Project kick-off: six-axis handling robot arm

Customers who load presses and welding fixtures need a floor-mounted six-axis handling robot, delivered ready to run with its hoses, cables and a two-panel gripper. Today two people lift these parts. We plan 3,000 a year, at a factory cost of €16,000 each without the control cabinet.

Work
- Payload 165 kg including the gripper, with its centre of gravity up to 250 mm in front of the tool flange and 250 mm off the flange's axis.
- Reach 2,655 mm from the turning axis to the wrist centre, in every direction, with no dead sector.
- At least 100°/s on the three main axes and 150°/s on the wrist axes. Repeatability ±0.1 mm.
- Two shifts a day among oil mist and dust. The load must stay up when power fails.

First gripper
- It holds two panels at once, so that a finished one leaves as a new one arrives. They are stainless 304, 610 x 730 x 56 mm, 1.5 mm thick and 7.2 kg, and are picked from above out of a rack. Other customers will fit heavier tools.

Must fit
- Tool flange to ISO 9409-1-125-6-M10.
- Our existing cabinet: 400 V three-phase, about 2.5 kW on average, two rectangular connectors of size 24B. Air at 6 bar.
- A concrete floor, on an area of at most 1,300 x 1,300 mm.
- Fork trucks with forks 125 x 50 mm. The complete unit weighs no more than 1,700 kg.

We are a mid-sized machine builder with our own machining, sheet metal, welding, moulding and paint shops. Foundries, forges, gear shops, heat treaters, spring makers and extruders are within a day's drive, and we buy drives, bearings and pneumatics from catalogues.

# The design

I start with the load. 165 kg weighs 1,620 N. Its centre of gravity lies 465 mm beyond the wrist centre and 250 mm aside, so the worst lever is 528 mm and the last bending axis holds 855 N m. With the forearm level, the elbow holds 1,620 x 1.28 + 855 = 2,930 N m from the payload alone, and about 4,200 at worst with forearm, wrist and dress pack. At full reach the shoulder holds about 9,700 N m. These three numbers shape the arm.

For the reach I put the shoulder 312 mm in front of the turning axis and 670 mm up, make the lower arm 1,075 mm long, and set the forearm 1,280 mm long and 225 mm above the elbow. With the lower arm 76° forward, 312 + 1,075 sin 76° + √(1,280² + 225²) = 2,655 mm.

**Holding 9,700 N m at the shoulder**

A bare drive would need 9,700 / 201 = 48 N m from the motor whenever the arm is stretched out, and a reducer twice the size. A counterweight half a metre behind the axis that gives 5,400 N m would weigh 5,400 / (9.81 x 0.5) = 1,100 kg, which breaks the 1,700 kg limit. So I hang a spring balancer behind the shoulder. Four nested compression springs give about 16 kN with the arm upright and 37 N/mm from there. Over 209 mm of travel that becomes 23.7 kN, on a lever of 229 mm: 5.4 kN m. The motor side keeps 4,400 N m at most, in any pose, against a reducer rated at 4,900. The springs work at an estimated 930 MPa, so they are of chrome-silicon wire, shot-peened and preset.

This also serves the cost: the three main axes now share one type of servo motor, of 30 N m and 90 N m at peak. Through ratios of 174, 201 and 185 it gives 5,200, 6,000 and 5,550 N m, more than the reducers' 3,100, 4,900 and 3,700, so the reducers set the limits. I buy cycloidal reducers, because they bring their main bearings with them and have little play. The 40 N m brakes hold 8,000 N m at the shoulder and 7,400 at the elbow.

For the turning axis, I estimate load and arm at full reach at 2,490 kg m². The 7,800 N m peak accelerates that at 3.1 rad/s², so 130°/s takes 0.7 s.

**Turning past the half turn**

A fixed lug against a fixed stop can't reach every direction: a 58 mm stop and the lug's 30 mm tip, at a radius of 281 mm, cost 18° of the circle. I let the stop swing. A dog on the base leans 31° either way; the turret's lug throws it over and the axis gets ±185°. In an overrun the lug bends the dog over a cast ear. Its 58 x 40 section in S355 yields at 345 x 40 x 58² / 4 = 12 kN m, and the energy at full speed is ½ x 2,490 x 2.27² = 6.4 kJ, so it bends a little over 30° and is then renewed with its pivot. The ear may see 380 kN, an estimate still to be tested. Grey iron would crack there, so the base is of ductile iron.

The cables go up the middle. A steel pipe with a 90 mm bore stands in a hollow reducer, and 17 lines pass through it. A loop of 1.2 m in the base takes the twist.

**Three drives through one forearm**

Wrist motors on the wrist would be simplest. Three at 14 kg would add 42 x 9.81 x 1.28 = 530 N m to an elbow that is already my tightest axis. I put them behind the forearm's flange, where they drive three nested tubes through spur gears. No motor cable crosses the wrist. The price is coupling: the fourth axis turns the fifth and sixth, the fifth turns the sixth, and the controller has to cancel that.

The outer tube drives the hollow reducer at the forearm's front end. The middle one turns a pair of mitre gears and the bending axis, the inner one a smaller nested pair, two spur gears, a third mitre pair and the flange axis. The hand is a fork, with its reducer on the right and a trunnion in an 80 mm bearing on the left. The rated torques are 1,000, 950 and 600 N m, against 855, 855 and 405 from the load; I estimate that the hand's own weight adds 40 to the first two. Gears are case-hardened 16MnCr5; the spur gears are honed and the mitres lapped outside, since their play shows at the flange.

**What is cast, cut and bought**

At 3,000 a year, patterns pay, and one casting replaces a weldment of many plates with its jigs, annealing and distortion. Base, turret, lower arm, elbow housing and wrist pieces are sand cast in ductile iron, with cores where they are hollow, and only their seats and holes are machined. The forearm is A356-T6 aluminium, because its weight lands on the elbow. At its slim rear the tube is 136 mm outside and 116 inside; about 2,700 N m static over 116,000 mm³ is 23 MPa.

The lower arm is a closed box with three cable windows. The bridges between them carry its twist when the turret starts and stops, and that wall is about 23 mm thick. I estimate 100 MPa at the windows' corners, to be tested.

The base could be anchored directly, but its outer screws are only 550 mm apart. A 1,180 mm floor plate puts the anchors 1,080 mm apart and halves their pull. It also stays on the floor, with two pins, when a robot is exchanged.

**Two panels, one face each**

Stainless 304 rules out magnets, and the rack rules out clamps round the edge. That leaves vacuum. A 60 mm cup seals on about 46 mm inside its lip: 1,660 mm² x 0.08 MPa = 133 N. Four hold 530 N against a panel's 71 N. Each station has its own ejector, check valve and sensor. With a supply valve that closes without current, a power failure would leave the panels on the vacuum behind the check valves alone. So I take one that opens without current, and the ejector goes on pulling while there is air in the line; the price is air used whenever the cabinet is off. A 15 mm spine plate carries both stations, stiffened by welded frames of box tube. Air and signals run in a corrugated conduit outside the arm, through a spring retract unit over the forearm.

**Putting it together**

The first reducer goes under the turret, the turret onto the base, and the base onto its plate. The shoulder drive and balancer follow; the balancer is closed in a press and pinned with the lower arm upright. The elbow is built at the bench with gears, tubes and forearm, then screwed to the arm. The wrist goes on before its motors, so that the tubes turn freely to find their splines. Harness, covers, grease, dress pack and gripper come last. Every joint has grease ports, and reamed holes for a zero pin or gauge.

**Check against the brief**

- Payload: missed at the elbow, met at the turning, fourth and flange axes. The shoulder (4,400 N m of 4,900) and the bending axis (895 of 950) pass only on estimated weights, which have to be worked out from the castings. The elbow holds about 4,200 N m at worst against 3,700 rated and 9,300 peak. It lifts the load, but two shifts with a full load held far out will shorten that reducer's life. Life is to be tested. Before release the elbow must get the shoulder's reducer, rated at 4,900 N m. That one is 34 mm larger across its flange and 25 mm wider, so the arm's upper end, the elbow housing and its stops have to be drawn anew round it. It slows the elbow to the shoulder's 115°/s and adds 17 kg besides the iron, so the shoulder's 4,400 N m has to be worked out again: the reducer alone adds about 170 at full reach, and with the iron this may call for a stronger balancer.
- Reach 2,655 mm: met. Every direction: met, ±185°.
- Speed: met, 130, 115 and 125°/s (115 with the elbow's new reducer), then 180, 180 and 260°/s, against 100 and 150. The motors' 4,000 and 4,500 rpm allow at least 119 and 185.
- Repeatability: to be tested.
- Oil mist and dust: lip seals and O-rings on all six joints; to be tested.
- Load stays up: met for the arm, by brakes on all six axes. The wrist's, of 12 N m, hold 1,620, 1,750 and 1,100 N m against 895, 895 and 405. The ejectors go on pulling at the panels while there is air in the line. After that the panels hang on the vacuum behind the check valves; how long that lasts is to be tested.
- Gripper for two panels: met for level panels, with 7.5 times a panel's weight in static hold. Tilted on edge, a panel pulls 71 N sideways, and on oily steel, at a friction of 0.1, the cups hold 53. Ribbed cups for oily sheet must replace them, and their grip be measured.
- Tool flange (six M10 on 125 mm), 400 V, two 24B connectors and 6 bar air: met. Average power: to be tested.
- Floor area: met, 1,180 mm square of 1,300. The pull of its eight M20 anchors on the concrete in a hard stop has still to be worked out.
- Forks: met, pockets open 160 x 80 mm, and 144 mm wide at the screw heads inside.
- Mass: 1,090 for the arm, 345 for the plate, 20 for the dress pack and 70 for the gripper make 1,525 kg, or 1,542 with the elbow's new reducer but without its added iron. That leaves 158 kg for this iron, the new stops and any stronger balancer, so the limit isn't shown until they are drawn.
- Cost: not costed; quotes have to show the €16,000 before release. The shared motors, the balancer and the castings serve it.

I accept some weak spots, the first only until release. The rubber buffers at shoulder and elbow stop only a slow overrun, so the controller brakes before them. Stops that catch the loaded arm at full speed must then take their place, outside the 76° that the reach needs, or a control fault could hurt someone. Their stroke, and the lugs and castings that take the blow, have still to be worked out. With the arm folded far back, the dress pack's tray can meet the balancer, so the controller's zones exclude that corner. Changing the flange axis's grease means taking the gripper off. The first castings of the balancer plate and the hand are X-rayed for voids. The three changes due before release are not in the model yet: it still has the elbow's smaller reducer and castings, the rubber buffers and the plain cups.

design.py (build123d, millimetres) builds the pieces and their assembly, and ends with product, the parts list, where each made piece names the folder of its shop programs. Its other words: bodies: what moves as one, the first standing still; joins: how the copies of a body hold; joints: a tree, each at 0 in the pose drawn; stops: copies that meet at the end of a range; loops: pins that close a linkage; couples: gears, screws, belts and cables; followers: pushed along until they touch; springs: their two ends; cables: drawn only; order: each copy with the way it comes from, and how far; show: about six seconds of the product at work; stands: false if it is held, hung or bolted down; mounted: what a wall, door or bench holds; pushed: stays until it is moved on; yearly: how many are made in a year; spec: the ratings, loads, sizes and flows of such a product; drives: what moves each axis; tools: tool points with their payload. Part 1 of 6:

FILE: design.py
"""Six-axis handling robot, 165 kg payload and 2655 mm reach, with dress pack and twin vacuum gripper.

Each link is drawn in its own frame: x forward, y to the robot's left, z up.
"""
import functools
import math
from collections import namedtuple

from build123d import *


X, Y, Z = Vector(1, 0, 0), Vector(0, 1, 0), Vector(0, 0, 1)
STOCK = 4  # machining stock on the castings
DRAFT = 1.5
LEAD_IN = 0.5  # chamfer on seats, spigots and shaft ends
SEAL_LEAD, SEAL_LEAD_ANGLE = 2, 20  # the cone of a bore that an O-ring or a lip seal enters
PILOT_PLAY = 0.04
SPIGOT_PLAY = 0.2  # between two castings, and in the J1 pilots, which are too large to bore
TIGHT = 0.011  # m5 under a bearing's inner ring; its outer ring slides into an H7 bore
MOTOR_FIT = 0.015  # a motor shaft is so much larger than the hub that its draw bolt pulls on
BOND_GAP = 0.02  # play of a seat that is set with retaining compound
DOWEL_D, DOWEL_L = 6, 16  # one pin clocks each flange
PIN_PLAY, PIN_LAND = 0.01, 1 / 6  # of a diamond pin's diameter: its head is so much smaller, and bears on two lands so wide
PIN_TIGHT = {6: 0.016, 12: 0.024}  # its p6 shank is so much larger than the H7 hole, so that it can't turn
EDGE_BREAK, EDGE_RUN_OUT = 0.4, 0.5  # chamfer on the cut edges that a hand meets, and how far beside them the cutter's tip runs
PORT, PORT_SEAT, PLUG_SUNK = 8, 22, 3  # thread of the grease ports, the milled seat of a plug, and the depth that hides its collar
SEAT_STOCK = 2  # what a spot face takes off the cast skin
CORD, GLAND_H, GLAND_W = 2, 1.5, 2.7  # O-rings, squeezed by 25%
PITCH = {4: 0.7, 5: 0.8, 6: 1, 8: 1.25, 10: 1.5, 12: 1.75, 14: 2, 16: 2, 20: 2.5}
COUNTERBORE = {8: 15, 10: 18}
CLEARANCE = {4: 4.5, 5: 5.5, 6: 6.6, 8: 9, 10: 11, 12: 13.5, 16: 17.5, 20: 24}


def evenly(count, first=0.0):
    return tuple(first + 360 * k / count for k in range(count))


# ---- axes and pose
PLATE_T = 32
SHOULDER_X, SHOULDER_Z = 312, 670
ARM_L = 1075
ELBOW_OFFSET = 225
FOREARM_L = 1280
FLANGE_L = 215
WAIST, LEAN, RAISE, BEND = 65, -32, 8, 95.5  # J1, J2, J3 from the horizontal, J5

# ---- bought drives; a reducer's z runs from its output face to its input side
Reducer = namedtuple("Reducer", "name ratio kg width lip flange_d flange body_d carrier_d case_circle case_angles case_screw out_circle out_angles out_screw pocket_d sun_d bore")
J1_RV = Reducer("hollow cycloidal reducer 3100 N m, 36:1", 36, 80, 105, 8, 444, (29, 100), 380, 310, 410, tuple(a for a in evenly(24) if a != 270), 12, 270, evenly(18), 16, 246, 124, 106)  # the pinion takes the place of one screw
J2_RV = Reducer("cycloidal reducer 4900 N m, 201:1", 201, 57, 125, 8, 330, (69, 97), 282, 240, 306, evenly(24), 12, 215, tuple(35 + 120 * g + 10.3 * k for g in range(3) for k in range(-5, 6)), 12, 194, 26, 11)
J3_RV = Reducer("cycloidal reducer 3700 N m, 185:1", 185, 40, 100, 8, 296, (55, 80), 250, 205, 272, evenly(20), 10, 175, evenly(18), 12, 154, 24, 11)
J4_RV = Reducer("hollow cycloidal reducer 1000 N m, 75:1", 75, 13, 80, 7, 204, (30, 70), 168, 144, 186, evenly(12, 15), 8, 124, tuple(90 * g + 17 * k for g in range(4) for k in (-1, 0, 1)), 10, 108, 44, 35)  # its screws stand where a straight driver passes the wrist
J5_RV = Reducer("cycloidal reducer 1000 N m, 81:1, with input shaft in its own bearings", 81, 14, 80, 7, 204, (48, 72), 168, 144, 186, tuple(first + 27 * k for first in (13.5, 211.5) for k in range(6)), 8, 124, evenly(12, 15), 10, 108, 24, 0)
J6_RV = Reducer("cycloidal reducer 600 N m, 81:1, with input shaft in its own bearings", 81, 9, 68, 6, 183, (22, 40), 150, 126, 167, evenly(12, 105), 6, 108, evenly(12, 45), 8, 92, 23, 0)
Servo = namedtuple("Servo", "name kg side length flange pilot circle screw shaft_d shaft_l key_w bolt")
MAIN_SERVO = Servo("AC servo motor 400 V 5.5 kW, 30 N m, 90 N m peak, 4000 rpm, with 90 V brake of 40 N m, thermal protector and absolute encoder", 32, 174, 255, 18, 114.3, 200, 12, 35, 58, 10, 10)
WRIST_SERVO = Servo("AC servo motor 400 V 2.7 kW, 12 N m, 35 N m peak, 4500 rpm, with 90 V brake of 12 N m, thermal protector and absolute encoder", 14, 130, 195, 14, 110, 145, 8, 24, 38, 8, 8)
CAP_L = 48  # encoder cap
KEY_H, KEY_PLAY = 3, 0.3  # a motor key stands so far out of its shaft
J1_RV_Z, J2_RV_Y, J3_RV_Y, J4_RV_X, J5_RV_Y, J6_RV_X = 200, 145, 125, 1055, -125, 199  # output faces
J1_MOTOR_Y, J1_MOTOR_Z, J2_MOTOR_Y, J3_MOTOR_Y = -175, 384, -15, -5  # motor faces

# ---- floor plate and base
PLATE_SIDE, ANCHOR_PITCH = 1180, 540
FOOT_L, FOOT_W, FOOT_T, FOOT_RELIEF, FOOT_PAD = 650, 610, 35, 6, 145
BASE_H, BASE_CEILING = 227, 165
BASE_BELL = [(0, 30), (303, 30), (262, 74, 120), (232, 145, 200), (223.5, 195, 100), (222, BASE_H + STOCK), (0, BASE_H + STOCK)]
BASE_ROOM = [(0, -10), (280, -10), (278, 34, 30), (249, 68, 100), (211, BASE_CEILING - STOCK, 15), (44, BASE_CEILING - STOCK), (44, J1_RV_Z + STOCK), (151, J1_RV_Z + STOCK), (152, 210), (188, 210), (189, 240), (0, 240)]
PANEL_X, PANEL_Z, PANEL_T, PANEL_W, PANEL_H = 430, 110, 4, 290, 190
BASE_BOLTS = [(i * x, j * y) for x, y in ((225, 262), (275, 215)) for i in (-1, 1) for j in (-1, 1)]
EYE_BOLTS = [(i * 292, j * 272) for i in (-1, 1) for j in (-1, 1)]
TOOLING_HOLES = [(i * 160, j * 284) for i in (-1, 1) for j in (-1, 1)]
FOOT_HOLES = [(i * x, j * y) for x, y in ((305, 178), (252, 288)) for i in (-1, 1) for j in (-1, 1)]
BASE_DOWELS, BASE_DOWEL_D, BASE_DOWEL_L = FOOT_HOLES[1:3], 12, 40
BASE_BLEND, BASE_BLEND_R = [(0, 30), (116, 30), (60, 90, 150), (14, 190), (0, 190)], 205  # the bell swells toward each corner of the foot
BOX_BLEND = [(60, -150, 16), (112, -196, 30), (290, -144, 16)]  # from the bell into the connector box, right half
SOCKET_Y, SOCKET_HOLES, SOCKET_WINDOW = (-88, -30), (32, 130), (35, 112)  # fixing holes and cut-out of a size 24B bulkhead housing
BATTERY_Y, BATTERY_HOLES, AIR_INLETS, UNION_THREAD, UNION_L = 76, (76, 126), [(12, 20), (12, -18)], 20, 26  # on the connector panel
INSERT_D, INSERT_L = 76, 18  # a slit rubber insert with a hole for each line; both grips squeeze it to 74
EARTH_BOLT, BASE_CLAMP_AT, COLLAR_CIRCLE, COLLAR_T = (12, -55), Pos(305, -58, 28), 133, 4
PIPE_D, PIPE_SEAT_D, PIPE_BORE, PIPE_TOP, SEAL_Z = 100, 96, 90, 356, 352

# ---- J1 stop: a lug under the turret throws a dog over, so that the turret passes 180 degrees either way before the dog lands on an ear
DOG_AZIMUTH, DOG_R, DOG_Z, DOG_L, DOG_W, DOG_T, DOG_SWING = 140, 262, 85, 204, 58, 40, 31
EAR_TOP, EAR_SPAN, HEEL_ROOM = 118, 200, 2
PIVOT_D, PIVOT_THREAD, PIVOT_THREAD_L, PIVOT_HEAD_D, PIVOT_HEAD_H, PIVOT_KEY = 25, 20, 27, 36, 16, 12  # shoulder screw ISO 7379
PIVOT_L, PIVOT_SUNK = 45, 25  # its shoulder stands out so far, and sits so deep in a reamed socket, which keeps the shear off the thread
J1_LUG_SPAN, J1_LUG_W, J1_LUG_Z, DOG_WASHER = (252, 310), (76, 30), 220, (25.1, 35, 2)  # the lug is a wedge: its width at root and tip

# ---- turret
FLOOR_Z, FLOOR_TOP, FLOOR_R, DECK_TOP = 300, 348, 252, 330
DRUM_R, TRUNNION_BOSS_D = 182, 104
J1_PAD, MOTOR_RECESS = (188, 188, 18), (184, 184)  # the J1 motor's pad at its foot, and the sunk faces of the J2 and J3 motors
J1_POCKET_R, J1_LEDGE_Z, J1_O_RING, J1_HEAD_ROOM = 37, 305, 384, (20, 13)  # the case's O-ring passes under the pinion's pocket; its screws are sunk from below
COLUMN = [(340, 84, 246, -78, 44), (375, 88, 285, -77, 44), (420, 100, 320, -72, 44), (480, 122, 352, -52, 43), (540, 150, 405, -20, 42), (600, 170, 440, -12, 41)]  # z, x from, x to, y from, y to
COLUMN_WALL, COLUMN_ROOF, COLUMN_WINDOW, COLUMN_CORE_HOLE = 22, (506, 136, 366, -37, 30), (-42, 12, 378, 458), (190, -40, 425)  # a closed box but for the front window and a core hole on the right
CHEEK_GAP, CHEEK_T = 168, 30  # either side of the balancer's middle
LEFT_CHEEK = [(76, 320), (24, 480, 25), (-170, 480, 120), (-385, 678, 60), (-505, 606, 60), (-420, 480, 80), (-345, 400, 60), (-345, 320)]
RIGHT_CHEEK = [(-105, 320), (-105, 420, 40), *LEFT_CHEEK[3:]]
CHEEK_SWELL, CHEEK_RELIEF_D = [(-1, 436), (10, 540), (10, 660), (-1, 660)], 170  # the left cheek thickens toward a round relief for the trunnion's cap
GUSSET = [(0, 190, 8), (106, 190, 8), (78, 316, 12), (0, 338, 8)]  # from the floor to the front left fork pocket
COLUMN_FOOT = [(346, 78, 232, -80, 58, 26), (366, 88, 232, -74, 43, 20)]  # the blend into the floor: z, x from, x to, y from, y to, corner
FLOOR_SCREWS = [(22, 111, FLOOR_TOP + 8), (-7, 125, FLOOR_TOP + 8)]
POCKET_Y, POCKET_Z, POCKET_W, POCKET_H, POCKET_L, POCKET_WALL, POCKET_SCREWS = 345, 332, 180, 100, 125, 10, 44
POCKETS = [(-32, 1), (-270, 1), (100, -1), (-138, -1)]  # x, side
STOP_R, STOP_Y, STOP_ANGLES, ARM_STOP_ANGLE, BUFFER_SIZE, BUFFER_H = 216, 26, (-34, 122), 52, (42, 34), 10

# ---- balancer; its x runs from the trunnions to the rod's eye
TRUNNION = Vector(-415, 80, 596)
CRANK_R, CRANK_ANGLE = 230, 186  # the eye's pin on the lower arm
CAN_FRONT, CAN_MOUTH, CAN_CIRCLE, CAN_BOSS = 315, 286, 324, 165
CAN_FLANGE_R, CAN_FLATS, CAN_PLATE_T = 182, 324, 32  # flange and plate are round with four flats, and a screw in each corner
CAN = [(0, -150), (158, -140, 45), (158, 262, 30), (CAN_FLANGE_R, 282, 8), (CAN_FLANGE_R, CAN_FRONT + 10), (0, CAN_FRONT + 10)]
CAN_ROOM = [(0, -130), (146, -128, 24), (146, 275, 20), (139, 290, 10), (139, 430), (0, 450)]
ROD_D, ROD_L, ROD_THREAD, PISTON_D, PISTON_T, PISTON_BEVEL = 40, 462, 36, 272, 12, 7
EYE_L, EYE_W, EYE_BORE, EYE_GAP, EYE_NUT, LUG_Y = 125, 43, 35, 22, 18, 152  # rod end ISO 12240-4 K 35 and its lock nut
# The springs are of oil-tempered chrome-silicon wire, wound right and left in turn, ends closed and ground, shot-peened and preset
# From upright to full reach they shorten from 433 to 224, swing about 300 MPa to 930 at most, and keep the gaps that EN 13906-1 asks of cycled springs.
SPRINGS = {"Outer": (20, 276, 6, 860), "Second": (16, 226, 7.5, 895), "Third": (13, 184, 9, 880), "Inner": (11, 148, 11.5, 710)}  # wire, outside, active coils, free length
SPRING_RECESS, SPRING_STEP, PLATE_PARTING = 10, 3, 15  # each spring has its own step on the piston and in the plate
BUSH_D, ROD_BUSH_L, TRUNNION_BUSH_L, BUSH_SUNK = 44, 40, 20, 1  # a bush lies so far below the mouth of its seat
ROD_GUIDE_D, ROD_GUIDE_SEAT, ROD_GUIDE_SPAN, PLATE_HUB_D, PLATE_HUB_Z = 62, 56, (-175, 35), 110, -12  # a tube in the plate reaches into the springs, with a bush in each end

# ---- lower arm
ARM_PARTING = 150
ARM_SIDE = [(-185, -185, 181), (185, -185, 181), (185, 110, 900), (172, 300, 900), (162, 520, 900), (166, 860, 900), (161, 1237, 158), (-162, 1237, 158), (-162, 1020, 150), (-68, 850, 300), (-64, 470, 900), (-185, 50, 200)]  # at the parting
ARM_FACE = [(-175, -175, 171), (175, -175, 171), (174, 40, 200), (116, 260, 500), (120, 520, 900), (154, 860, 900), (157, 1233, 154), (-158, 1233, 154), (-158, 1022, 146), (-64, 850, 300), (-60, 470, 900), (-176, 48, 190)]  # at its faces
ARM_IN, ARM_OUT, ARM_IN_SLANT, ARM_OUT_SLANT = 55, 229, -1, 1.6
ARM_ROOM = [(60, -156, 166, 70, 212, 10), (200, -124, 162, 73, 209, 50), (350, -84, 152, 76, 201, 52), (500, -56, 147, 78, 192, 44), (650, -50, 147, 81, 188, 30), (800, -54, 147, 84, 186, 14), (900, -78, 147, 86, 187, 4), (1000, -128, 147, 88, 187, 4)]  # z, rear x, front x, inner y, outer y, front bevel
SHOULDER_RECESS = [(0, 181), (86, 181, 5), (94, 192), (127, 192), (146, 240), (0, 240)]
SHOULDER_SKIRT = [(0, 40), (170, 40), (168, 96, 6), (148, 104, 6), (146, 136), (116, 136), (115, 141), (94, 141), (88, 149, 5), (0, 149)]
ELBOW_RECESS = [(0, 158), (66, 158, 5), (74, 169), (102, 169), (128, 176, 6), (136, 208), (0, 208)]
ELBOW_SKIRT = [(0, 60), (149, 60), (148, 86, 3), (131, 92, 5), (130, 116), (98, 116), (97, 121), (74, 121), (68, 133, 5), (0, 133)]
SHOULDER_SEAT_Y, ELBOW_SEAT_Y = 188, 165
CASE_ROOM = 3  # the least that the milled skirts leave round a reducer's flange and screw heads
ELBOW_STOP_R, ELBOW_STOP_Y, ELBOW_STOP_ANGLES, ELBOW_LUG_ANGLE = 176, 21, (75, 313), 226
ELBOW_LUG = [(50, 43, 8), (51, 64, 52)]  # the elbow's stop lug and its wider root: height, width and y of the end
COVER_X, COVER_Z, COVER_Y, COVER_W, COVER_L, COVER_SLANT = 32, 592, 217, 140, 245, 7
ARM_WINDOWS = [(-200, 190), (-10, 108), (205, 200)]  # middle and length, along the cover; the outer wall is thicker round them, and the two bridges under the cover carry the arm's twist
ARM_BOSSES = {"lower": (228, [(87, 235), (87, 345)]), "upper": (212, [(123, 790)]), "spare": (208, [(126, 903)])}  # y, then x and z
TIE_PLATES = [((-36, 226, 242), 20), ((92, 208, 917), 8), ((4, ELBOW_RECESS[0][1] + 50, 1127), 90)]  # middle and slant of the plates that the harness is tied to
TIE_PITCH, TIE_T, STANDOFF_L, ARM_SPARE = 30, 3, 50, (-67, 226, 189)

# ---- elbow housing and forearm
GEARBOX_REAR, GEARBOX_FRONT, GEARBOX_WALL, GEARBOX_TOP, GEARBOX_SIDE, GEARBOX_BORE = 235, 330, 18, 352, 130, 194
J6_PAD_H, J6_PAD_SIDE = 16, 128  # J6's motor stands back, so that its draw bolt clears the J5 gear
WRIST_MOTOR_X = {"J4": GEARBOX_REAR, "J5": GEARBOX_REAR, "J6": GEARBOX_REAR - J6_PAD_H}
GEARBOX = [(127, 98, 126), (127, GEARBOX_TOP, 126), (-192, GEARBOX_TOP, 12), (-192, 98, 12)]
ELBOW_DRUM_R, ELBOW_FACE_Y = 150, 45
J3_THREAD_BOSS = [(0, 17), (16, 17), (11, 21, 3), (0, 21)]  # in the grease room, behind each of the J3 motor's blind threads
WEB_TOP, WEB_FOOT, WEB_T, WEB_Y = (328, 110), (178, -115), 22, -110
ELBOW_WALL = [(0, -104), (*WEB_FOOT, 10), WEB_TOP, (300, 196), (150, 196, 60), (0, 130)]
ELBOW_POCKET = [(142, 80, 10), (206, 118, 30), (200, 182, 36), (146, 182, 30), (80, 152, 10)]
ELBOW_MARK, ELBOW_MARK_Y = [(196, 2, 5), (250, -2, 5), (264, 20, 5), (196, 30, 5)], 58  # the block for J3's zero mark
# Ribs on the right side take J1's starts and stops: they run the gearbox and the web's ends into the drum and into a collar before the J3 motor
ELBOW_RIBS = [((-80, 109), (236, 112), 24), ((126, 50), (308, 92), 20), ((-90, -105), (172, -105), 16)]  # ends and thickness
ELBOW_COLLAR_R, RIB_Y, J4_MOTOR_ROOM = 131, -100, (-38, 78)  # the ribs step back to this y above this z
FOREARM_SEAT_X, FOREARM_CIRCLE = 350, 218
FOREARM = [(0, 316), (101, 316), (101, 324.5), (125, 326), (125, 353), (97, 356), (76, 400, 90), (68, 470, 300), (66, 860, 200), (74, 921, 60), (102, 954, 8), (102, 994), (0, 994)]
FOREARM_ROOM = [(0, 268), (35, 270), (35, 352), (66, 356, 12), (58, 470, 200), (56, 860, 200), (66, 952, 10), (28, 952), (28, 970), (80, 970), (80, 1030), (0, 1040)]  # a bulkhead closes the J4 reducer's grease room
FOREARM_BOSSES, BULKHEAD_X, BULKHEAD_SEAL_X = (484, 641, 798), FOREARM_ROOM[-3][1], 960

# ---- wrist drive; gears are module, teeth
J1_PINION, J1_WHEEL = (2.5, 24), (2.5, 116)
TUBE_PINION, TUBE_WHEEL, J6_PINION, J6_WHEEL, CROSS_WHEEL = (2, 50), (2, 90), (2, 23), (2, 26), (2, 50)
LARGE_MITRE, SMALL_MITRE = (2.5, 28, 27, 42), (2.5, 18, 16.5, 26)  # with the distances of both faces from the apex
# The hardened gears go out to a gear shop, which hones the spur flanks to their grade and laps the mitres in pairs; they are drawn finished
BACKLASH, MITRE_BACKLASH, SHIM_T = 0.2, 0.08, 1  # of a mesh; a shim behind each mitre is picked to set it
GEAR_GRADE, HONING_STOCK = 6, 0.03  # ISO 1328, and what the hob leaves on a flank
WRIST_MOTOR_ANGLES = {"J4": 208.5, "J5": 151.5, "J6": 78}  # round the forearm's axis
GEAR_X, GEAR_W = {"J6": 256, "J5": 275, "J4": 294}, 14
SPLINES = {"J4": (0.8, 54), "J5": (0.8, 34), "J6": (0.8, 19)}  # involute, centred on the flanks
HUB_SPLINE, SPLINE_L, SPLINE_PLAY, SPLINE_LEAD = SPLINES["J6"], 20, 0.06, 1.5  # the play leaves room for what hardening moves
RUN_OUT = dict(zip(SPLINES.values(), (14, 16, 12)))  # the neck that the hob needs before a shoulder
TUBE_D, END_FLOAT = {"J4": 50, "J5": 33, "J6": 20}, 2  # a tube is bonded on its gear and floats at the wrist; J6's would whirl at 4900 rpm and runs to 3510
GEAR_SHOULDER = {"J4": 48, "J5": 31, "J6": 30}
BEARINGS = {"6002": (15, 32, 9), "6904": (20, 37, 9), "6907": (35, 55, 10), "6010": (50, 80, 16), "6208": (40, 80, 18), "6004": (20, 42, 12), "6204": (20, 47, 14), "6304": (20, 52, 15), "6816": (80, 100, 10)}
LIP_SEALS = {"Pipe": (100, 120, 12), "Bulkhead": (50, 72, 8), "Neck": (40, 62, 7), "Hand": (85, 100, 9)}  # shaft, bore, width
SEAL_CONES = {"Pipe": 5.5, "Bulkhead": 3.5, "Neck": 3, "Hand": 4.5}  # ISO 6194: the end that enters the lip is so much smaller, over the same length
NEEDLE, LOCK_NUT = (18, 24, 14), (40, 58, 9)  # HK1814 RS and KM8
TAB_WASHER_D, TAB_WASHER_T, TABS, TAB_W, TAB_R = 62, 1.25, 13, 6, 17.5  # MB8; its inner tab ends so far from the axis
NECK_BEARINGS, NEST, NEEDLE_Z, CROSS_BEARINGS, CROSS_X = (116, 180), 28, 92, (34, 68), 100  # distances from the mitres' apexes

# ---- wrist housings; the hand is a fork, with the J5 reducer on its right and a trunnion on its left
WRIST_SEAT_X, WRIST_DRUM_R, WRIST_FACE_Y, WRIST_FLANGE_Y = -190, 54, 50, -28
WRIST_NECK = [(0, -238), (80, -238), (80, -187), (51, -184), (49, -150, 100), (49, -20), (0, -20)]
WRIST_DRUM = [(0, -30), (62, -30), (WRIST_DRUM_R, -22, 8), (WRIST_DRUM_R, 60), (0, 60)]
NECK_ROOM = [(0, -272), (34, -270), (34, -109), (40, -103), (40, -29, 4), (30, -20), (0, -20)]
DRUM_ROOM = [(0, -90), (80, -86), (80, -48, 3), (43, -48), (43, 22, 10), (23.5, 36), (23.5, 84), (0, 86)]
NECK_CAP_D, NECK_CAP_CIRCLE, NECK_CAP_T, NECK_SEAL_Z, TRUNNION_PILOT = 104, 93, 4, 212, 55
CASE_R, CASE_IN, CASE_FLOOR, CASE_OUT, CASE_COVER_T = 68, 56, 92, 113, 6  # the gear case on the hand's side
CASE_SCREW_SPOTS, CASE_PORT_SPOTS = [(-56, 24), (18, 60), (63, 60), (140, 46)], [(-21, 23), (103, 25)]
KEEPER_D, KEEPER_BORE, KEEPER_CIRCLE, KEEPER_T, HAND_SEAL_Y = 86, 44, 67, 3, 63
HAND = [(0, 101), (16, 102), (30, 109), (62, 114), (84, 123, 12), (92, 137, 12), (92, 175), (0, 175)]
HAND_BRIDGE = [(106, 0), (107.5, 56, 11), (121, 76, 14), (155, 76, 4), (157, 0), (155, -76, 4), (121, -76, 14), (107.5, -56, 11)]
FOOT_Y, FOOT_SEAT_Y, FORK_R, FORK_SEAT_Y = -104, -122, 82, -141  # the fork's right cheek and its foot
FOOT_SCREW_SPOTS = [(120, 24), (120, 50), (144, 38), (144, 63)]
TOOL_D, TOOL_CIRCLE, TOOL_BORE, TOOL_BORE_L = 160, 125, 80, 8  # ISO 9409-1-125-6-M10

# ---- dress pack
CONDUIT_D, CLAMP_H, CLAMP_HOLES, CLAMP_Y, BRACKET_T, BRACKET_EDGE = 72, 55, 30, 343, 6, 28
TURRET_CLAMP_X, SLEEVE_D, STRAP_EAR, CLIP_EAR = -258, 60, 14, 42
GUIDE_Z, GUIDE_FEET, SHELF_SPAN, SHELF_W, SHELF_Z, SHELF_T, TRAY_T = 488, (70, 520), (-70, 600), 140, 413, 10, 8
GUIDE = [(38, 0), (48, 0, 4), (48, 20), (56, 20, 3), (56, 62, 3), (52, 62), (52, 536), (57, 536, 3), (57, 574, 3), (48, 574), (48, 584), (56, 584, 3), (56, 600, 3), (46, 600), (46, 626, 20), (62, 650, 3), (56, 656, 2), (38, 630, 24)]
GUIDE_HEADS = [(42, 55, -9), (42, 55, -38), (310, 51, -25), (524, 51, -17), (592, 55, 13), (592, 55, -23)]  # the screws of its shells: x, radius, height
SADDLE_SPAN, SADDLE_LIP, SADDLE_W, SHELF_SCREW_Y = (222, 348), 48, 112, 60  # a driver passes beside the retract unit
SHELF_SPARES, TRAY_SPARES = [(571, -15), (571, -49), (495, -40), (459, -55)], [(-17, 111), (-22, 146)]
TRAY = [(30, -60, 5), (30, 372, 5), (-55, 372, 5), (-55, 190, 10), (-150, 170, 10), (-230, 56, 40), (-660, 56, 5), (-660, -34, 5), (-150, -34, 20), (-90, -60, 20)]
TRAY_CLAMP = Vector(-25, 305, SHELF_Z + SHELF_T + TRAY_T + CLAMP_H)
HAND_CLAMP_R, HAND_CLAMP_ANGLE, HAND_CLAMP_Z = 218, 25, 50

# ---- gripper; z = 0 is the flange face
ADAPTER_SIDE, ADAPTER_T, SPINE_T, DIAMOND_T, SPIDER_T, SPACER_L, POST_L = 230, 15, 15, 12, 10, 28, 52
STATION_Y, FRAME_W, FRAME_L, FRAME_TUBE, FRAME_WALL = 470, 270, 490, 50, 3
SPINE = [(110, 90, 10), (45, 200, 30), (45, 330, 30), (105, 400, 20), (105, 560, 20), (45, 640, 30), (45, 712, 10)]  # one quarter
DIAMOND = [(168, 15, 30), (0, 262, 30), (-168, 15, 30), (0, -232, 30)]
SPACERS = [(i * 55, 15 + j * 70) for i in (-1, 1) for j in (-1, 1)]
POSTS = [(132, 15), (0, 205), (-132, 15), (0, -175)]
CUPS = [(250, 262), (-250, 262), (-148, -205), (148, -205)]
CUP_FREE, CUP_PRESSED = 63, 42  # from the spider's underside to the lip
SENSOR_X, SENSOR_Y, SENSOR_RISE, SENSOR_T, SENSOR_SCREWS = 212, 55, 26, 5, (113, 128)
WORK_W, WORK_L, WORK_H, WORK_Y = 610, 730, 56, 518
WORK_T, WORK_STEP, WORK_RING = 1.5, 12, (30, 70)  # the panel has a stepped rim and a raised ring round its large hole

# ---- the links' frames as posed
BASE_AT = Pos(0, 0, PLATE_T)
TURRET_AT = BASE_AT * Rot(0, 0, 180 + WAIST)
SHOULDER, ELBOW, WRIST = Pos(SHOULDER_X, 0, SHOULDER_Z), Pos(0, 0, ARM_L), Pos(FOREARM_L, 0, ELBOW_OFFSET)
ARM_AT = TURRET_AT * SHOULDER * Rot(0, LEAN, 0)
FOREARM_AT = ARM_AT * ELBOW * Rot(0, -LEAN - RAISE, 0)
WRIST_AT = FOREARM_AT * WRIST
HAND_AT = WRIST_AT * Rot(0, BEND, 0)
TOOL_AT = HAND_AT * Pos(FLANGE_L, 0, 0) * Rot(0, -90, 0)
CRANK = Vector(CRANK_R * math.cos(math.radians(CRANK_ANGLE)), TRUNNION.Y, CRANK_R * math.sin(math.radians(CRANK_ANGLE)))
ROD_LINE = (SHOULDER * Rot(0, LEAN, 0) * Pos(CRANK)).position - TRUNNION
ROD_SPAN = (499, 713)  # from the trunnions to the eye, at its shortest and longest
CAN_AT = TURRET_AT * Pos(TRUNNION) * Rot(0, -math.degrees(math.atan2(ROD_LINE.Z, ROD_LINE.X)), 0)
PISTON_X = ROD_LINE.length - EYE_L - EYE_GAP - ROD_L
SPRING_SEAT = CAN_FRONT + SPRING_RECESS
SPRING_L = SPRING_SEAT - PISTON_X


# ======== sketches, places and features
def facing(point, way, across=None):
    """The place at a point whose z runs along way."""
    way = Vector(way).normalized()
    across = across or (Y if abs(way.X) > 0.01 and abs(way.Y) < 0.01 else Z if abs(way.X) > 0.01 else X)
    return Plane(origin=point, x_dir=across, z_dir=way).location


def point(place, *xyz):
    return (place * Pos(*xyz)).position


def way_of(place, way=Z):
    return point(place, way) - place.position


def polar(radius, angle):
    return radius * math.cos(math.radians(angle)), radius * math.sin(math.radians(angle))


def circle_of(place, diameter, angles, z=0):
    return [point(place, *polar(diameter / 2, a), z) for a in angles]


def grid_of(place, width, height, z=0):
    return [point(place, i * width / 2, j * height / 2, z) for i in (-1, 1) for j in (-1, 1)]


def oblong(u0, u1, v0, v1, radius=0):
    (u0, u1), (v0, v1) = sorted((u0, u1)), sorted((v0, v1))
    return [(u0, v0, radius), (u1, v0, radius), (u1, v1, radius), (u0, v1, radius)]


def centred(width, height, radius=0, u=0, v=0):
    return oblong(u - width / 2, u + width / 2, v - height / 2, v + height / 2, radius)


def outline(corners):
    """A closed sketch through (u, v) or (u, v, corner radius)."""
    with BuildSketch() as sketch:
        Polygon(*[c[:2] for c in corners], align=None)
        for u, v, *radius in corners:
            if any(radius):
                fillet(sketch.vertices().sort_by_distance((u, v, 0))[0], radius[0])
    return sketch.sketch


def inset(corners, by):
    """The corners of an anticlockwise outline, moved inward."""
    moved = []
    for before, (u, v, radius), after in zip(corners[-1:] + corners, corners, corners[1:] + corners):
        here = Vector(u, v)
        a, b = (here - Vector(before[:2])).normalized(), (Vector(after[:2]) - here).normalized()
        shifted = here + Z.cross(a + b) * (by / (1 + a.dot(b)))
        moved.append((shifted.X, shifted.Y, radius - math.copysign(by, a.cross(b).Z)))
    return moved


def turned(profile, way=Z, through=(0, 0, 0)):
    """A profile of (radius, height) revolved about an axis."""
    with BuildPart() as body:
        revolve(Plane.XZ * outline(profile), Axis.Z)
    return facing(through, way) * body.part


def sleeve(bore, outside, z0, z1, way=Z, through=(0, 0, 0)):
    return turned(oblong(bore / 2, outside / 2, z0, z1), way, through)


def block(corners, axis, start, end, draft=0, edge=0):
    """An outline in (y, z), (x, z) or (x, y), drawn along that axis from start to end, with draft and a rounded far edge."""
    plane, sense = {"x": (Plane.YZ, 1), "y": (Plane.XZ, -1), "z": (Plane.XY, 1)}[axis]
    way = plane.z_dir * sense * math.copysign(1, end - start)
    face = (plane.offset(sense * start) * outline(corners)).face()
    with BuildPart() as body:
        extrude(face if face.normal_at().dot(way) > 0 else -face, abs(end - start), taper=draft)
        if edge:
            fillet(body.faces().sort_by(Axis((0, 0, 0), way))[-1].edges(), edge)
    return body.part


def parted(corners, axis, parting, reach):
    """An outline drawn both ways from a parting, with draft."""
    return block(corners, axis, parting, parting + reach, DRAFT) + block(corners, axis, parting, parting - reach, DRAFT)


def drafted_ends(x0, x1, half, axis, middle=0):
    """The room between two end faces that lean away from a parting through the middle."""
    lean = half * math.tan(math.radians(DRAFT))
    return block([(x0 - lean, middle), (x0 + lean, middle - 2 * half), (x1 - lean, middle - 2 * half), (x1 + lean, middle), (x1 - lean, middle + 2 * half), (x0 + lean, middle + 2 * half)], axis, -2 * half, 2 * half)


# A machined feature: way points out of the metal, the spots lie on its face, inner is what is open, or stays, in its middle, and a seal enters a sealed bore.
Cut = namedtuple("Cut", "kind name way spots d depth inner sealed", defaults=(0, False))


def lead_in(sealed):
    """The width and the length of a bore's chamfer."""
    return (SEAL_LEAD * math.tan(math.radians(SEAL_LEAD_ANGLE)), SEAL_LEAD) if sealed else (LEAD_IN, LEAD_IN)


def faced(name, way, spots, d, inner=0, high=STOCK + 1):
    return Cut("face", name, way, spots, d, high, inner)


def drilled(name, way, spots, screw, depth):
    return Cut("drill", name, way, spots, CLEARANCE[screw], depth)


def tapped(name, way, spots, screw, depth):
    return Cut("tap", name, way, spots, screw, depth)


def reamed(name, way, *spots):
    return Cut("ream", name, Vector(way), spots, DOWEL_D, DOWEL_L / 2 + 2)


def broken(name, way, spots, rim, recess=False, size=EDGE_BREAK):
    """A chamfer round a face, or round a recess; rim is a diameter or the corners of an outline."""
    return Cut("edge", name, way, spots, rim, size, recess)


def rim_of(cut, away):
    """The outline of a broken edge, moved so far off the metal."""
    with BuildSketch() as rim:
        add(outline(cut.d)) if isinstance(cut.d, list) else Circle(cut.d / 2)
        offset(amount=-away if cut.inner else away, kind=Kind.INTERSECTION)
    return rim.face()


def drill_point(d):
    return d / 2 / math.tan(math.radians(59))


def edge_room(cut):
    high = cut.depth + EDGE_RUN_OUT
    rim = rim_of(cut, -cut.depth if cut.inner else EDGE_RUN_OUT)
    rim = rim if rim.normal_at().Z > 0 else -rim
    with BuildPart() as room:
        if cut.inner:
            extrude(-rim, high, taper=45)
        else:
            extrude(Pos(0, 0, -high) * rim, high)
            extrude(Pos(0, 0, -high) * rim, high, taper=45, mode=Mode.SUBTRACT)
    return room.part


def cutter(cut):
    """The room that one spot of a feature takes."""
    if cut.kind == "pad":
        return block(centred(*cut.d, 10), "z", 0, cut.depth)
    if cut.kind == "edge":
        return edge_room(cut)
    r, h = cut.d / 2, cut.depth
    if cut.kind == "flank":  # an upright face that looks toward -y, cut by the mill's side
        return block(oblong(-r, r, -STOCK, 0), "z", 0, h)
    if cut.kind == "face":
        return sleeve(0, cut.d, 0, h)
    if cut.kind in ("spigot", "ring", "back"):
        return sleeve(cut.inner, cut.d, 0, h)
    if cut.kind == "bore":
        wide, long = lead_in(cut.sealed)
        return turned([(0, -h), (r, -h), (r, -long), (r + wide, 0), (0, 0)])
    if cut.kind == "tap":
        core, deep = cut.d - PITCH[cut.d], h + 2 * PITCH[cut.d]
        return turned([(0, -deep - drill_point(core)), (core / 2, -deep), (core / 2, -h), (r, -h), (r, 1), (0, 1)])
    return turned([(0, -h - drill_point(cut.d)), (r, -h), (r, 1), (0, 1)])


def machine(cuts):
    """Takes the features from the part that is being built."""
    for last in (False, True):
        rooms = [facing(spot, cut.way) * room for cut in cuts if (cut.kind in ("drill", "tap", "edge")) == last for room in [cutter(cut)] for spot in cut.spots]
        if rooms:
            add(rooms, mode=Mode.SUBTRACT)


def pilot_bore(d):
    return d + (SPIGOT_PLAY - PILOT_PLAY) * (d > 300)


def case_seat(joint, rv, place, cored, rim, engaged=2):
    """Face, pilot bore and screw ring for a reducer's case; engaged is in screw diameters."""
    way, z = -way_of(place), rv.flange[1]
    return [faced(f"{joint} case face", way, [point(place, 0, 0, z)], rim, max(cored, rv.body_d - 5 * STOCK)),
            Cut("bore", f"{joint} case pilot", way, [point(place, 0, 0, z)], pilot_bore(rv.body_d), rv.width - z + 1, cored, sealed=rv is not J1_RV),
            tapped(f"{joint} case screws", way, circle_of(place, rv.case_circle, rv.case_angles, z), rv.case_screw, engaged * rv.case_screw + 2)]


def carrier_seat(joint, rv, place, cored, rim, grip):
    """Pilot recess and screw holes for a reducer's output."""
    way, z = way_of(place), rv.lip - 2
    return [faced(f"{joint} carrier rim", way, [point(place, 0, 0, z)], rim, cored),
            Cut("bore", f"{joint} carrier pilot", way, [point(place, 0, 0, z)], pilot_bore(rv.carrier_d), z, cored),
            drilled(f"{joint} carrier screws", way, circle_of(place, rv.out_circle, rv.out_angles), rv.out_screw, grip + STOCK + 1)]


def dowel_place(rv, part):
    """Between the last screw and the first of a reducer's case or carrier; z points into the reducer, and x away from its axis."""
    circle, angles, z, way = (rv.case_circle, rv.case_angles, rv.flange[1], -Z) if part == "case" else (rv.out_circle, rv.out_angles, 0, Z)
    outward = Vector(polar(circle / 2, (angles[0] + angles[-1]) / 2 + 180))
    return facing(outward + Z * z, way, outward)


def dowel_hole(rv, part, place):
    at = place * dowel_place(rv, part)
    return reamed(f"{part} dowel", way_of(at), at.position)


def motor_seat(joint, servo, place, cored):
    """O-ring seat, pilot bore and four blind threads for a motor."""
    way = -way_of(place)
    return [faced(f"{joint} motor O-ring seat", way, [point(place, 0, 0, GLAND_H)], servo.pilot + 2 * GLAND_W, cored, GLAND_H),
            Cut("bore", f"{joint} motor pilot", way, [point(place, 0, 0, GLAND_H)], servo.pilot, 6 - GLAND_H, cored),
            tapped(f"{joint} motor screws", way, circle_of(place, servo.circle, evenly(4, 45)), servo.screw, servo.screw + 4)]


def strap_holes(place, d):
    return circle_of(place, d + 2 * STRAP_EAR, (90, 270))


def centre_distance(a, b):
    return a[0] * (a[1] + b[1]) / 2


# ---- where the drives sit, each in the frame of its joint
J1_RV_AT = Pos(0, 0, J1_RV_Z)
J2_RV_AT = facing((0, J2_RV_Y, 0), -Y)
J3_RV_AT = facing((0, J3_RV_Y, 0), -Y)
J4_RV_AT = facing((J4_RV_X - FOREARM_L, 0, 0), -X)
J5_RV_AT = facing((0, J5_RV_Y, 0), Y)
J6_RV_AT = facing((J6_RV_X, 0, 0), -X)
ROLL_AXIS = facing((0, 0, ELBOW_OFFSET), X)  # its z is the forearm's x
WRIST_PAIRS = {"J4": (TUBE_PINION, TUBE_WHEEL), "J5": (TUBE_PINION, TUBE_WHEEL), "J6": (J6_PINION, J6_WHEEL)}
MOTOR_AT = {"J1": facing((0, J1_MOTOR_Y, J1_MOTOR_Z), -Z, Y),  # each is turned so that its sockets face the harness
            "J2": SHOULDER * facing((0, J2_MOTOR_Y, 0), Y, -Z),
            "J3": facing((0, J3_MOTOR_Y, 0), Y, X),
            **{j: ROLL_AXIS * Pos(*polar(centre_distance(*WRIST_PAIRS[j]), a), WRIST_MOTOR_X[j]) * Rot(0, 0, 90 if j == "J5" else 0) for j, a in WRIST_MOTOR_ANGLES.items()}}
PANEL_AT = facing((PANEL_X, 0, PANEL_Z), X)
COVER_AT = Pos(COVER_X, COVER_Y, COVER_Z) * Rot(0, COVER_SLANT, 0) * facing((0, 0, 0), Y, -X)
ARM_CLIP_AT = COVER_AT * Pos(-33, 0, -105)
EARTH_AT = {"base": facing((90, 0, BASE_CEILING), -Z, Y), "arm": ARM_CLIP_AT * Pos(3, -28, -2) * Rot(0, 0, -90)}  # on bare, machined faces
DOG_AT = Rot(0, 0, DOG_AZIMUTH) * Pos(DOG_R, 0, DOG_Z) * Rot(0, -DRAFT, 0) * facing((0, 0, 0), X, Z)  # on the base's drafted wall; x is up
# With an axis at zero, a pin (J2, J3) or a two-pin gauge enters a reamed mastering hole in each of its links
J2_ZERO, J3_ZERO, J4_ZERO, J5_ZERO = polar(187, 62), (146, -80), 10, 10
WEB_DOWN = (Vector(WEB_FOOT[0], 0, WEB_FOOT[1]) - Vector(WEB_TOP[0], 0, WEB_TOP[1])).normalized()
WEB_SQUARE = Y.cross(-WEB_DOWN)
WEB_OUT = (WEB_SQUARE - Y * math.tan(math.radians(DRAFT))).normalized()
WEB_AT = facing((WEB_TOP[0], 0, WEB_TOP[1]), WEB_OUT, WEB_DOWN)  # the web's drafted front face


# ======== base
PANEL_SCREWS = [(i * (PANEL_W / 2 - 10), v) for i in (-1, 1) for v in (-75, 0, 75)]
BASE_PLUG = Vector(0, -244, 160)
DRAIN_MOUTH, DRAIN_KNEE = Vector(0, -116, J1_RV_Z - 8), BASE_PLUG + Vector(1, 68, 0)
DRAIN_WAY, SUMP_D = (DRAIN_MOUTH - DRAIN_KNEE).normalized(), 20  # the drain starts in a cast sump, whose floor is square to it
BASE_CLAMP_SCREWS = circle_of(BASE_CLAMP_AT, CLAMP_HOLES, (90, 270), -20)
BASE_JIG = [Cut("drill", "tooling holes", Z, [(*p, FOOT_T + 2) for p in TOOLING_HOLES], 8, 36),
            tapped("panel screws", X, [point(PANEL_AT, *p, 0) for p in PANEL_SCREWS], 6, 14),
            drilled("clamp screws", -Z, [p - Z * 2 for p in BASE_CLAMP_SCREWS], 8, 24),
            Cut("ream", "pivot socket", way_of(DOG_AT), [DOG_AT.position], PIVOT_D, PIVOT_SUNK),
            tapped("stop dog pivot", way_of(DOG_AT), [point(DOG_AT, 0, 0, -PIVOT_SUNK)], PIVOT_THREAD, 34)]
BASE_DRAIN = [Cut("drill", "drain from the reducer", DRAIN_WAY, [DRAIN_MOUTH], 8, 68), tapped("drain port", -Y, [BASE_PLUG], PORT, 18), Cut("drill", "drain", -Y, [BASE_PLUG], 6, 76)]
DRAIN_SEAT = Cut("flank", "drain plug seat", Z, [BASE_PLUG - Z * PORT_SEAT / 2], 44, 38)
BASE_PINS = [dowel_hole(J1_RV, "carrier", J1_RV_AT), reamed("J1 mastering hole", Y, (0, 223, 214)), Cut("ream", "foot dowels", Z, [(*p, FOOT_T + 2) for p in FOOT_HOLES], BASE_DOWEL_D, FOOT_T + 4)]
BASE_CUTS = [Cut("pad", "foot pads", -Z, grid_of(Location(), FOOT_L - FOOT_PAD, FOOT_W - FOOT_PAD), (FOOT_PAD + 10, FOOT_PAD + 10), STOCK + 1),
             faced("ceiling", -Z, [(0, 0, BASE_CEILING)], 304, 80),
             tapped("earth screw", -Z, [EARTH_AT["base"].position], 6, 12),
             faced("clamp screw seats", -Z, BASE_CLAMP_SCREWS, 18, high=3),
             faced("top rim", Z, [(0, 0, BASE_H)], 452, 370),
             faced("room for the case", Z, [(0, 0, J1_RV_Z + 6)], J1_RV.body_d + 6, 360, 22),
             *carrier_seat("J1", J1_RV, J1_RV_AT, 80, J1_RV.body_d - 10, J1_RV_Z - BASE_CEILING),
             Cut("bore", "pipe seat", Z, [(0, 0, J1_RV_Z)], PIPE_SEAT_D, 40, 86),
             DRAIN_SEAT,
             faced("bolt seats", Z, [(*p, FOOT_T) for p in BASE_BOLTS + EYE_BOLTS], 42, high=3),
             drilled("anchor holes", Z, [(*p, FOOT_T) for p in BASE_BOLTS], 20, 40),
             tapped("lifting eyes", Z, [(*p, FOOT_T) for p in EYE_BOLTS], 20, 41)]


def dog_notch():
    """The V that the stop dog swings in; its foot backs the dog's heel."""
    half = [(-DOG_W / 2 - 2 * HEEL_ROOM, DOG_W / 2 + HEEL_ROOM / 2), *(tuple(point(Rot(0, 0, DOG_SWING), along, DOG_W / 2))[:2] for along in (12, DOG_L))]
    return half + [(u, -v) for u, v in half[::-1]]

def base_skin():
    with BuildPart() as base:
        add(block(centred(FOOT_L, FOOT_W, 30), "z", FOOT_RELIEF, FOOT_T + 2, DRAFT, 4))
        for pad in grid_of(Location(), FOOT_L - FOOT_PAD - 2, FOOT_W - FOOT_PAD - 2):
            add(block(centred(FOOT_PAD, FOOT_PAD, 29, pad.X, pad.Y), "z", FOOT_RELIEF, -STOCK, DRAFT))
        add(turned(BASE_BELL))
        for corner in circle_of(Location(), 2 * BASE_BLEND_R, evenly(4, 45)):
            add(turned(BASE_BLEND, Z, corner))
        add(Rot(0, 0, DOG_AZIMUTH) * block(oblong(190, DOG_R + PIVOT_L, -EAR_SPAN / 2, EAR_SPAN / 2, 20), "z", 30, EAR_TOP, DRAFT, 4))  # the stop dog's ears
        add(DOG_AT * block(dog_notch(), "z", 0, 80), mode=Mode.SUBTRACT)
        add(block(oblong(120, PANEL_X + 20, -152, 152, 10), "z", FOOT_RELIEF, 214, DRAFT, 8))  # connector box
        add(block(BOX_BLEND + [(x, -y, r) for x, y, r in BOX_BLEND[::-1]], "z", 30, 212, DRAFT, 8))
        add(block(oblong(-22, 22, BASE_PLUG.Y - SEAT_STOCK - 3, -190, 8), "z", 60, 200, DRAFT) & block([(-21, 60), (21, 60), (18, 186, 17), (-18, 186, 17)], "y", -260, -180))  # boss of the drain port
        add(block(oblong(4 - FOOT_L / 2, -240, -80, 80, 12), "z", 30, FOOT_T + 11, DRAFT, 3))  # pad on the foot's front edge
    return base.part


def base_room():
    with BuildPart() as room:
        add([turned(BASE_ROOM), turned([(0, 0), (SUMP_D / 2, 0, 3), (SUMP_D / 2, 2 * SUMP_D), (0, 2 * SUMP_D)], DRAIN_WAY, DRAIN_MOUTH)])
        add(block(centred(PANEL_W - 44, PANEL_H - 26, 20, 0, PANEL_Z), "x", 232, PANEL_X + 1))  # cable tunnel
        add(block(oblong(-118, 118, 32, 156, 20), "x", 150, 240))
        add(block(oblong(-170, 170, -10, 230), "x", PANEL_X, PANEL_X + 30))
        add(block(oblong(-12, 12, -226, -157, 6), "z", 148, BASE_CEILING), mode=Mode.SUBTRACT)  # rib round the drain
        add(Rot(0, 0, DOG_AZIMUTH) * block(oblong(DOG_R - PIVOT_SUNK - PIVOT_THREAD_L, DOG_R + 30, -55, 55, 10), "z", 30, BASE_CEILING), mode=Mode.SUBTRACT)  # pad behind the stop dog
    return room.part


def make_base():
    with BuildPart() as base:
        add(base_skin())
        add(base_room(), mode=Mode.SUBTRACT)
        machine(BASE_JIG + BASE_CUTS + BASE_DRAIN + BASE_PINS)
    return base.part


# ======== turret
CHEEK_Y = [TRUNNION.Y + side * (CHEEK_GAP + CHEEK_T) for side in (1, -1)]
TRUNNION_AT = [facing((TRUNNION.X, y, TRUNNION.Z), Y * side) for y, side in zip(CHEEK_Y, (1, -1))]
POCKET_AT = [facing((x, side * POCKET_Y, POCKET_Z), Y * side) for x, side in POCKETS]
STOP_AT = [SHOULDER * Rot(0, -a, 0) * facing((STOP_R, STOP_Y, 0), Z * side) for a, side in zip(STOP_ANGLES, (1, -1))]
J1_PORTS = circle_of(Pos(0, 0, FLOOR_TOP), 260, (140, 205))
J2_PORTS = circle_of(MOTOR_AT["J2"], 224, evenly(4))
CLAMP_PLATE_SCREWS = [Vector(TURRET_CLAMP_X + dx, CHEEK_Y[0], 397) for dx in (-30, 30)]
SIDE_SCREWS = [(x, CHEEK_Y[0], 392) for x in (-71, -107)]
CONDUIT_STRAP_AT = Pos(-322, 0, DECK_TOP)
COLLAR_SCREWS, CONDUIT_SCREWS = circle_of(Location(), COLLAR_CIRCLE, evenly(4, 45), SEAL_Z), strap_holes(CONDUIT_STRAP_AT, CONDUIT_D)
TURRET_JIG = [tapped("J1 grease ports", Z, J1_PORTS, PORT, 18),
              tapped("conduit strap screws", Z, CONDUIT_SCREWS, 8, 37),
              tapped("J2 grease ports", -Y, [p - Y * STOCK for p in J2_PORTS], PORT, 38),
              tapped("cheek screws", Y, CLAMP_PLATE_SCREWS + SIDE_SCREWS, 12, 20),
              tapped("floor screws", Z, FLOOR_SCREWS, 10, 13),
              tapped("spare threads", Y, [(268, COLUMN[2][4], z) for z in (404, 444)], 6, 10),
              *[tapped("buffer stud", way_of(at), [at.position], 8, 18) for at in STOP_AT]]
TURRET_PINS = [dowel_hole(J1_RV, "case", J1_RV_AT), dowel_hole(J2_RV, "case", SHOULDER * J2_RV_AT), reamed("J1 mastering hole", -Y, (0, -268.5, 320)),
               Cut("ream", "J2 mastering hole", -Y, [point(SHOULDER, J2_ZERO[0], -2, J2_ZERO[1])], DOWEL_D, 34)]
TURRET_CUTS = [*case_seat("J1", J1_RV, J1_RV_AT, 290, J1_RV.flange_d + 6),
               faced("seal boss", Z, [(0, 0, SEAL_Z)], 152, 96),
               Cut("bore", "seal seat", Z, [(0, 0, SEAL_Z)], *LIP_SEALS["Pipe"][1:], 100, sealed=True),
               tapped("collar screws", Z, COLLAR_SCREWS, 5, 10),
               Cut("pad", "J1 motor face", Z, [MOTOR_AT["J1"].position], (196, 196), STOCK + 1),
               *motor_seat("J1", MAIN_SERVO, MOTOR_AT["J1"], 96),
               faced("ledge under the pinion", Z, [(0, J1_MOTOR_Y, J1_LEDGE_Z)], 2 * J1_POCKET_R, high=STOCK + 2),
               *case_seat("J2", J2_RV, SHOULDER * J2_RV_AT, 262, 2 * DRUM_R + 6),
               Cut("pad", "J2 motor face", -Y, [MOTOR_AT["J2"].position], MOTOR_RECESS, STOCK + 1),
               *motor_seat("J2", MAIN_SERVO, MOTOR_AT["J2"], 96),
               *[cut for at in POCKET_AT for cut in (Cut("pad", "fork pocket face", way_of(at), [at.position], (POCKET_L + 10, POCKET_H + 10), STOCK + 1),
                                                     tapped("fork pocket screws", way_of(at), circle_of(at, POCKET_SCREWS, (0, 180)), 16, 38))],
               *[cut for at in TRUNNION_AT for cut in (faced("trunnion face", way_of(at), [point(at, 0, 0, 2)], 112, 30),
                                                       Cut("bore", "trunnion bore", way_of(at), [point(at, 0, 0, 2)], 50, CHEEK_T + 4, 40),
                                                       tapped("trunnion screws", way_of(at), circle_of(at, 74, evenly(6), 2), 8, 18),
                                                       broken("trunnion face", way_of(at), [point(at, 0, 0, 2)], TRUNNION_BOSS_D))],
               broken("J1 case recess", -Z, [(0, 0, FLOOR_Z - STOCK)], J1_RV.flange_d + 6, recess=True),
               broken("J1 motor face", Z, [MOTOR_AT["J1"].position], inset(centred(*J1_PAD), (J1_MOTOR_Z - FLOOR_Z + STOCK) * math.tan(math.radians(DRAFT)))),
               broken("J2 case face", Y, [point(SHOULDER * J2_RV_AT, 0, 0, J2_RV.flange[1])], 2 * DRUM_R),
               broken("J2 motor face", -Y, [MOTOR_AT["J2"].position - Y * STOCK], centred(*MOTOR_RECESS, 10), recess=True)]


def stop_block(root, start, end, draft=0):
    return block([(root, 0), (22, 0, 3), (22, -30, 10), (root, -66)], "y", start, end, draft)


def turret_skin():
    bottom = FLOOR_Z - STOCK
    with BuildPart() as turret:
        add(turned([(0, bottom), (FLOOR_R, bottom), (FLOOR_R - 2, FLOOR_TOP, 8), (76, FLOOR_TOP), (73, SEAL_Z + STOCK), (0, SEAL_Z + STOCK)]))
        add(block(oblong(-352, 82, CHEEK_Y[1] - 8, CHEEK_Y[0] + 8, 16), "z", bottom, DECK_TOP, DRAFT, 5))
        add(block(centred(*J1_PAD, 0, J1_MOTOR_Y), "z", bottom, J1_MOTOR_Z + STOCK, DRAFT))  # motor pad
        for x, side in POCKETS:  # outriggers
            u0, u1, tip = x - POCKET_L / 2, x + POCKET_L / 2, side * (POCKET_Y + STOCK)
            add(block(oblong(u0 + 4, u1 - 4, side * 130, tip - side * 10, 8), "z", bottom, DECK_TOP + 6, DRAFT, 5))
            add(block(oblong(u0, u1, tip - side * 36, tip, 10), "z", bottom, POCKET_Z + 42, DRAFT, 5))
        loft([Plane.XY.offset(z) * outline(oblong(*row, 20)) for z, *row in COLUMN])
        loft([Plane.XY.offset(z) * outline(oblong(*row)) for z, *row in COLUMN_FOOT])
        add([block(GUSSET, "z", bottom, FLOOR_TOP - 6, DRAFT, 5), *(turned([(0, -10), (14, -10), (12, 0), (0, 0)], Z, spot) for spot in FLOOR_SCREWS)])
        add(turned([(0, J2_MOTOR_Y - STOCK), (DRUM_R, J2_MOTOR_Y - STOCK, 14), (DRUM_R, 52), (0, 52)], Y, SHOULDER.position))
        for at in STOP_AT:
            add(at * stop_block(-50, -18, 18))
        add(SHOULDER * Rot(0, -62, 0) * block(oblong(170, 194, -24, 24, 6), "y", -2, 30))  # mastering block
        loft([Rot(0, 0, DOG_AZIMUTH) * Pos(0, 0, z) * outline(oblong(J1_LUG_SPAN[0] + draft, J1_LUG_SPAN[1] - draft, -w / 2, w / 2, 3)) for z, w, draft in zip((bottom, J1_LUG_Z), J1_LUG_W, (0, 3))])  # J1 stop lug
        for cheek, y, side in zip((LEFT_CHEEK, RIGHT_CHEEK), CHEEK_Y, (1, -1)):
            add(block(cheek, "y", y - side * CHEEK_T, y))
            add(sleeve(0, TRUNNION_BOSS_D, -5, 2 + STOCK, Y * side, (TRUNNION.X, y, TRUNNION.Z)))
        swell = block(LEFT_CHEEK, "y", 0, CHEEK_T) & block(CHEEK_SWELL, "x", TRUNNION.X - CHEEK_RELIEF_D, TURRET_CLAMP_X + 90)
        add(Pos(0, CHEEK_Y[0], 0) * swell - TRUNNION_AT[0] * sleeve(0, CHEEK_RELIEF_D, 0, CHEEK_T))
    return turret.part


def turret_rooms():
    """Gear room, reducer and motor openings, the column's hollow and window, and the trunnion holes."""
    gear_room = turned([(0, 280), (186, 280), (186, 302), (152, 302), (151, 334, 3), (53, 334), (53, 380), (0, 380)])
    gear_room += turned([(0, J1_LEDGE_Z + STOCK), (J1_POCKET_R, J1_LEDGE_Z + STOCK), (J1_POCKET_R, 338), (49, 350), (49, J1_MOTOR_Z + 22), (0, J1_MOTOR_Z + 22)], Z, (0, J1_MOTOR_Y, 0))
    drum_room = turned([(0, -40), (50, -40), (50, 15), (137, 15, 3), (137, 70), (0, 70)], Y, SHOULDER.position)
    with BuildPart() as hollow:
        loft([Plane.XY.offset(z) * outline(oblong(x0 + COLUMN_WALL, x1 - COLUMN_WALL - 10, y0 + COLUMN_WALL, y1 - COLUMN_WALL, 8)) for z, x0, x1, y0, y1 in [*COLUMN[1:4], COLUMN_ROOF]])
        add([block(oblong(*COLUMN_WINDOW, 18), "x", 230, 380), sleeve(0, 44, 0, 60, -Y, COLUMN_CORE_HOLE)])
    return [gear_room, drum_room, hollow.part, sleeve(0, 42, -230, 230, Y, TRUNNION)]


def make_turret():
    with BuildPart() as turret:
        add(turret_skin())
        add(turret_rooms(), mode=Mode.SUBTRACT)
        machine(TURRET_JIG + TURRET_CUTS + TURRET_PINS)
    return turret.part


# ======== balancer castings
CAN_AXIS = facing((0, 0, 0), X)
CAN_JIG = [tapped("vents", -X, circle_of(CAN_AXIS, 200, evenly(4, 45), -144), 10, 22)]  # jack screws in them lift the piston while the eye is pinned
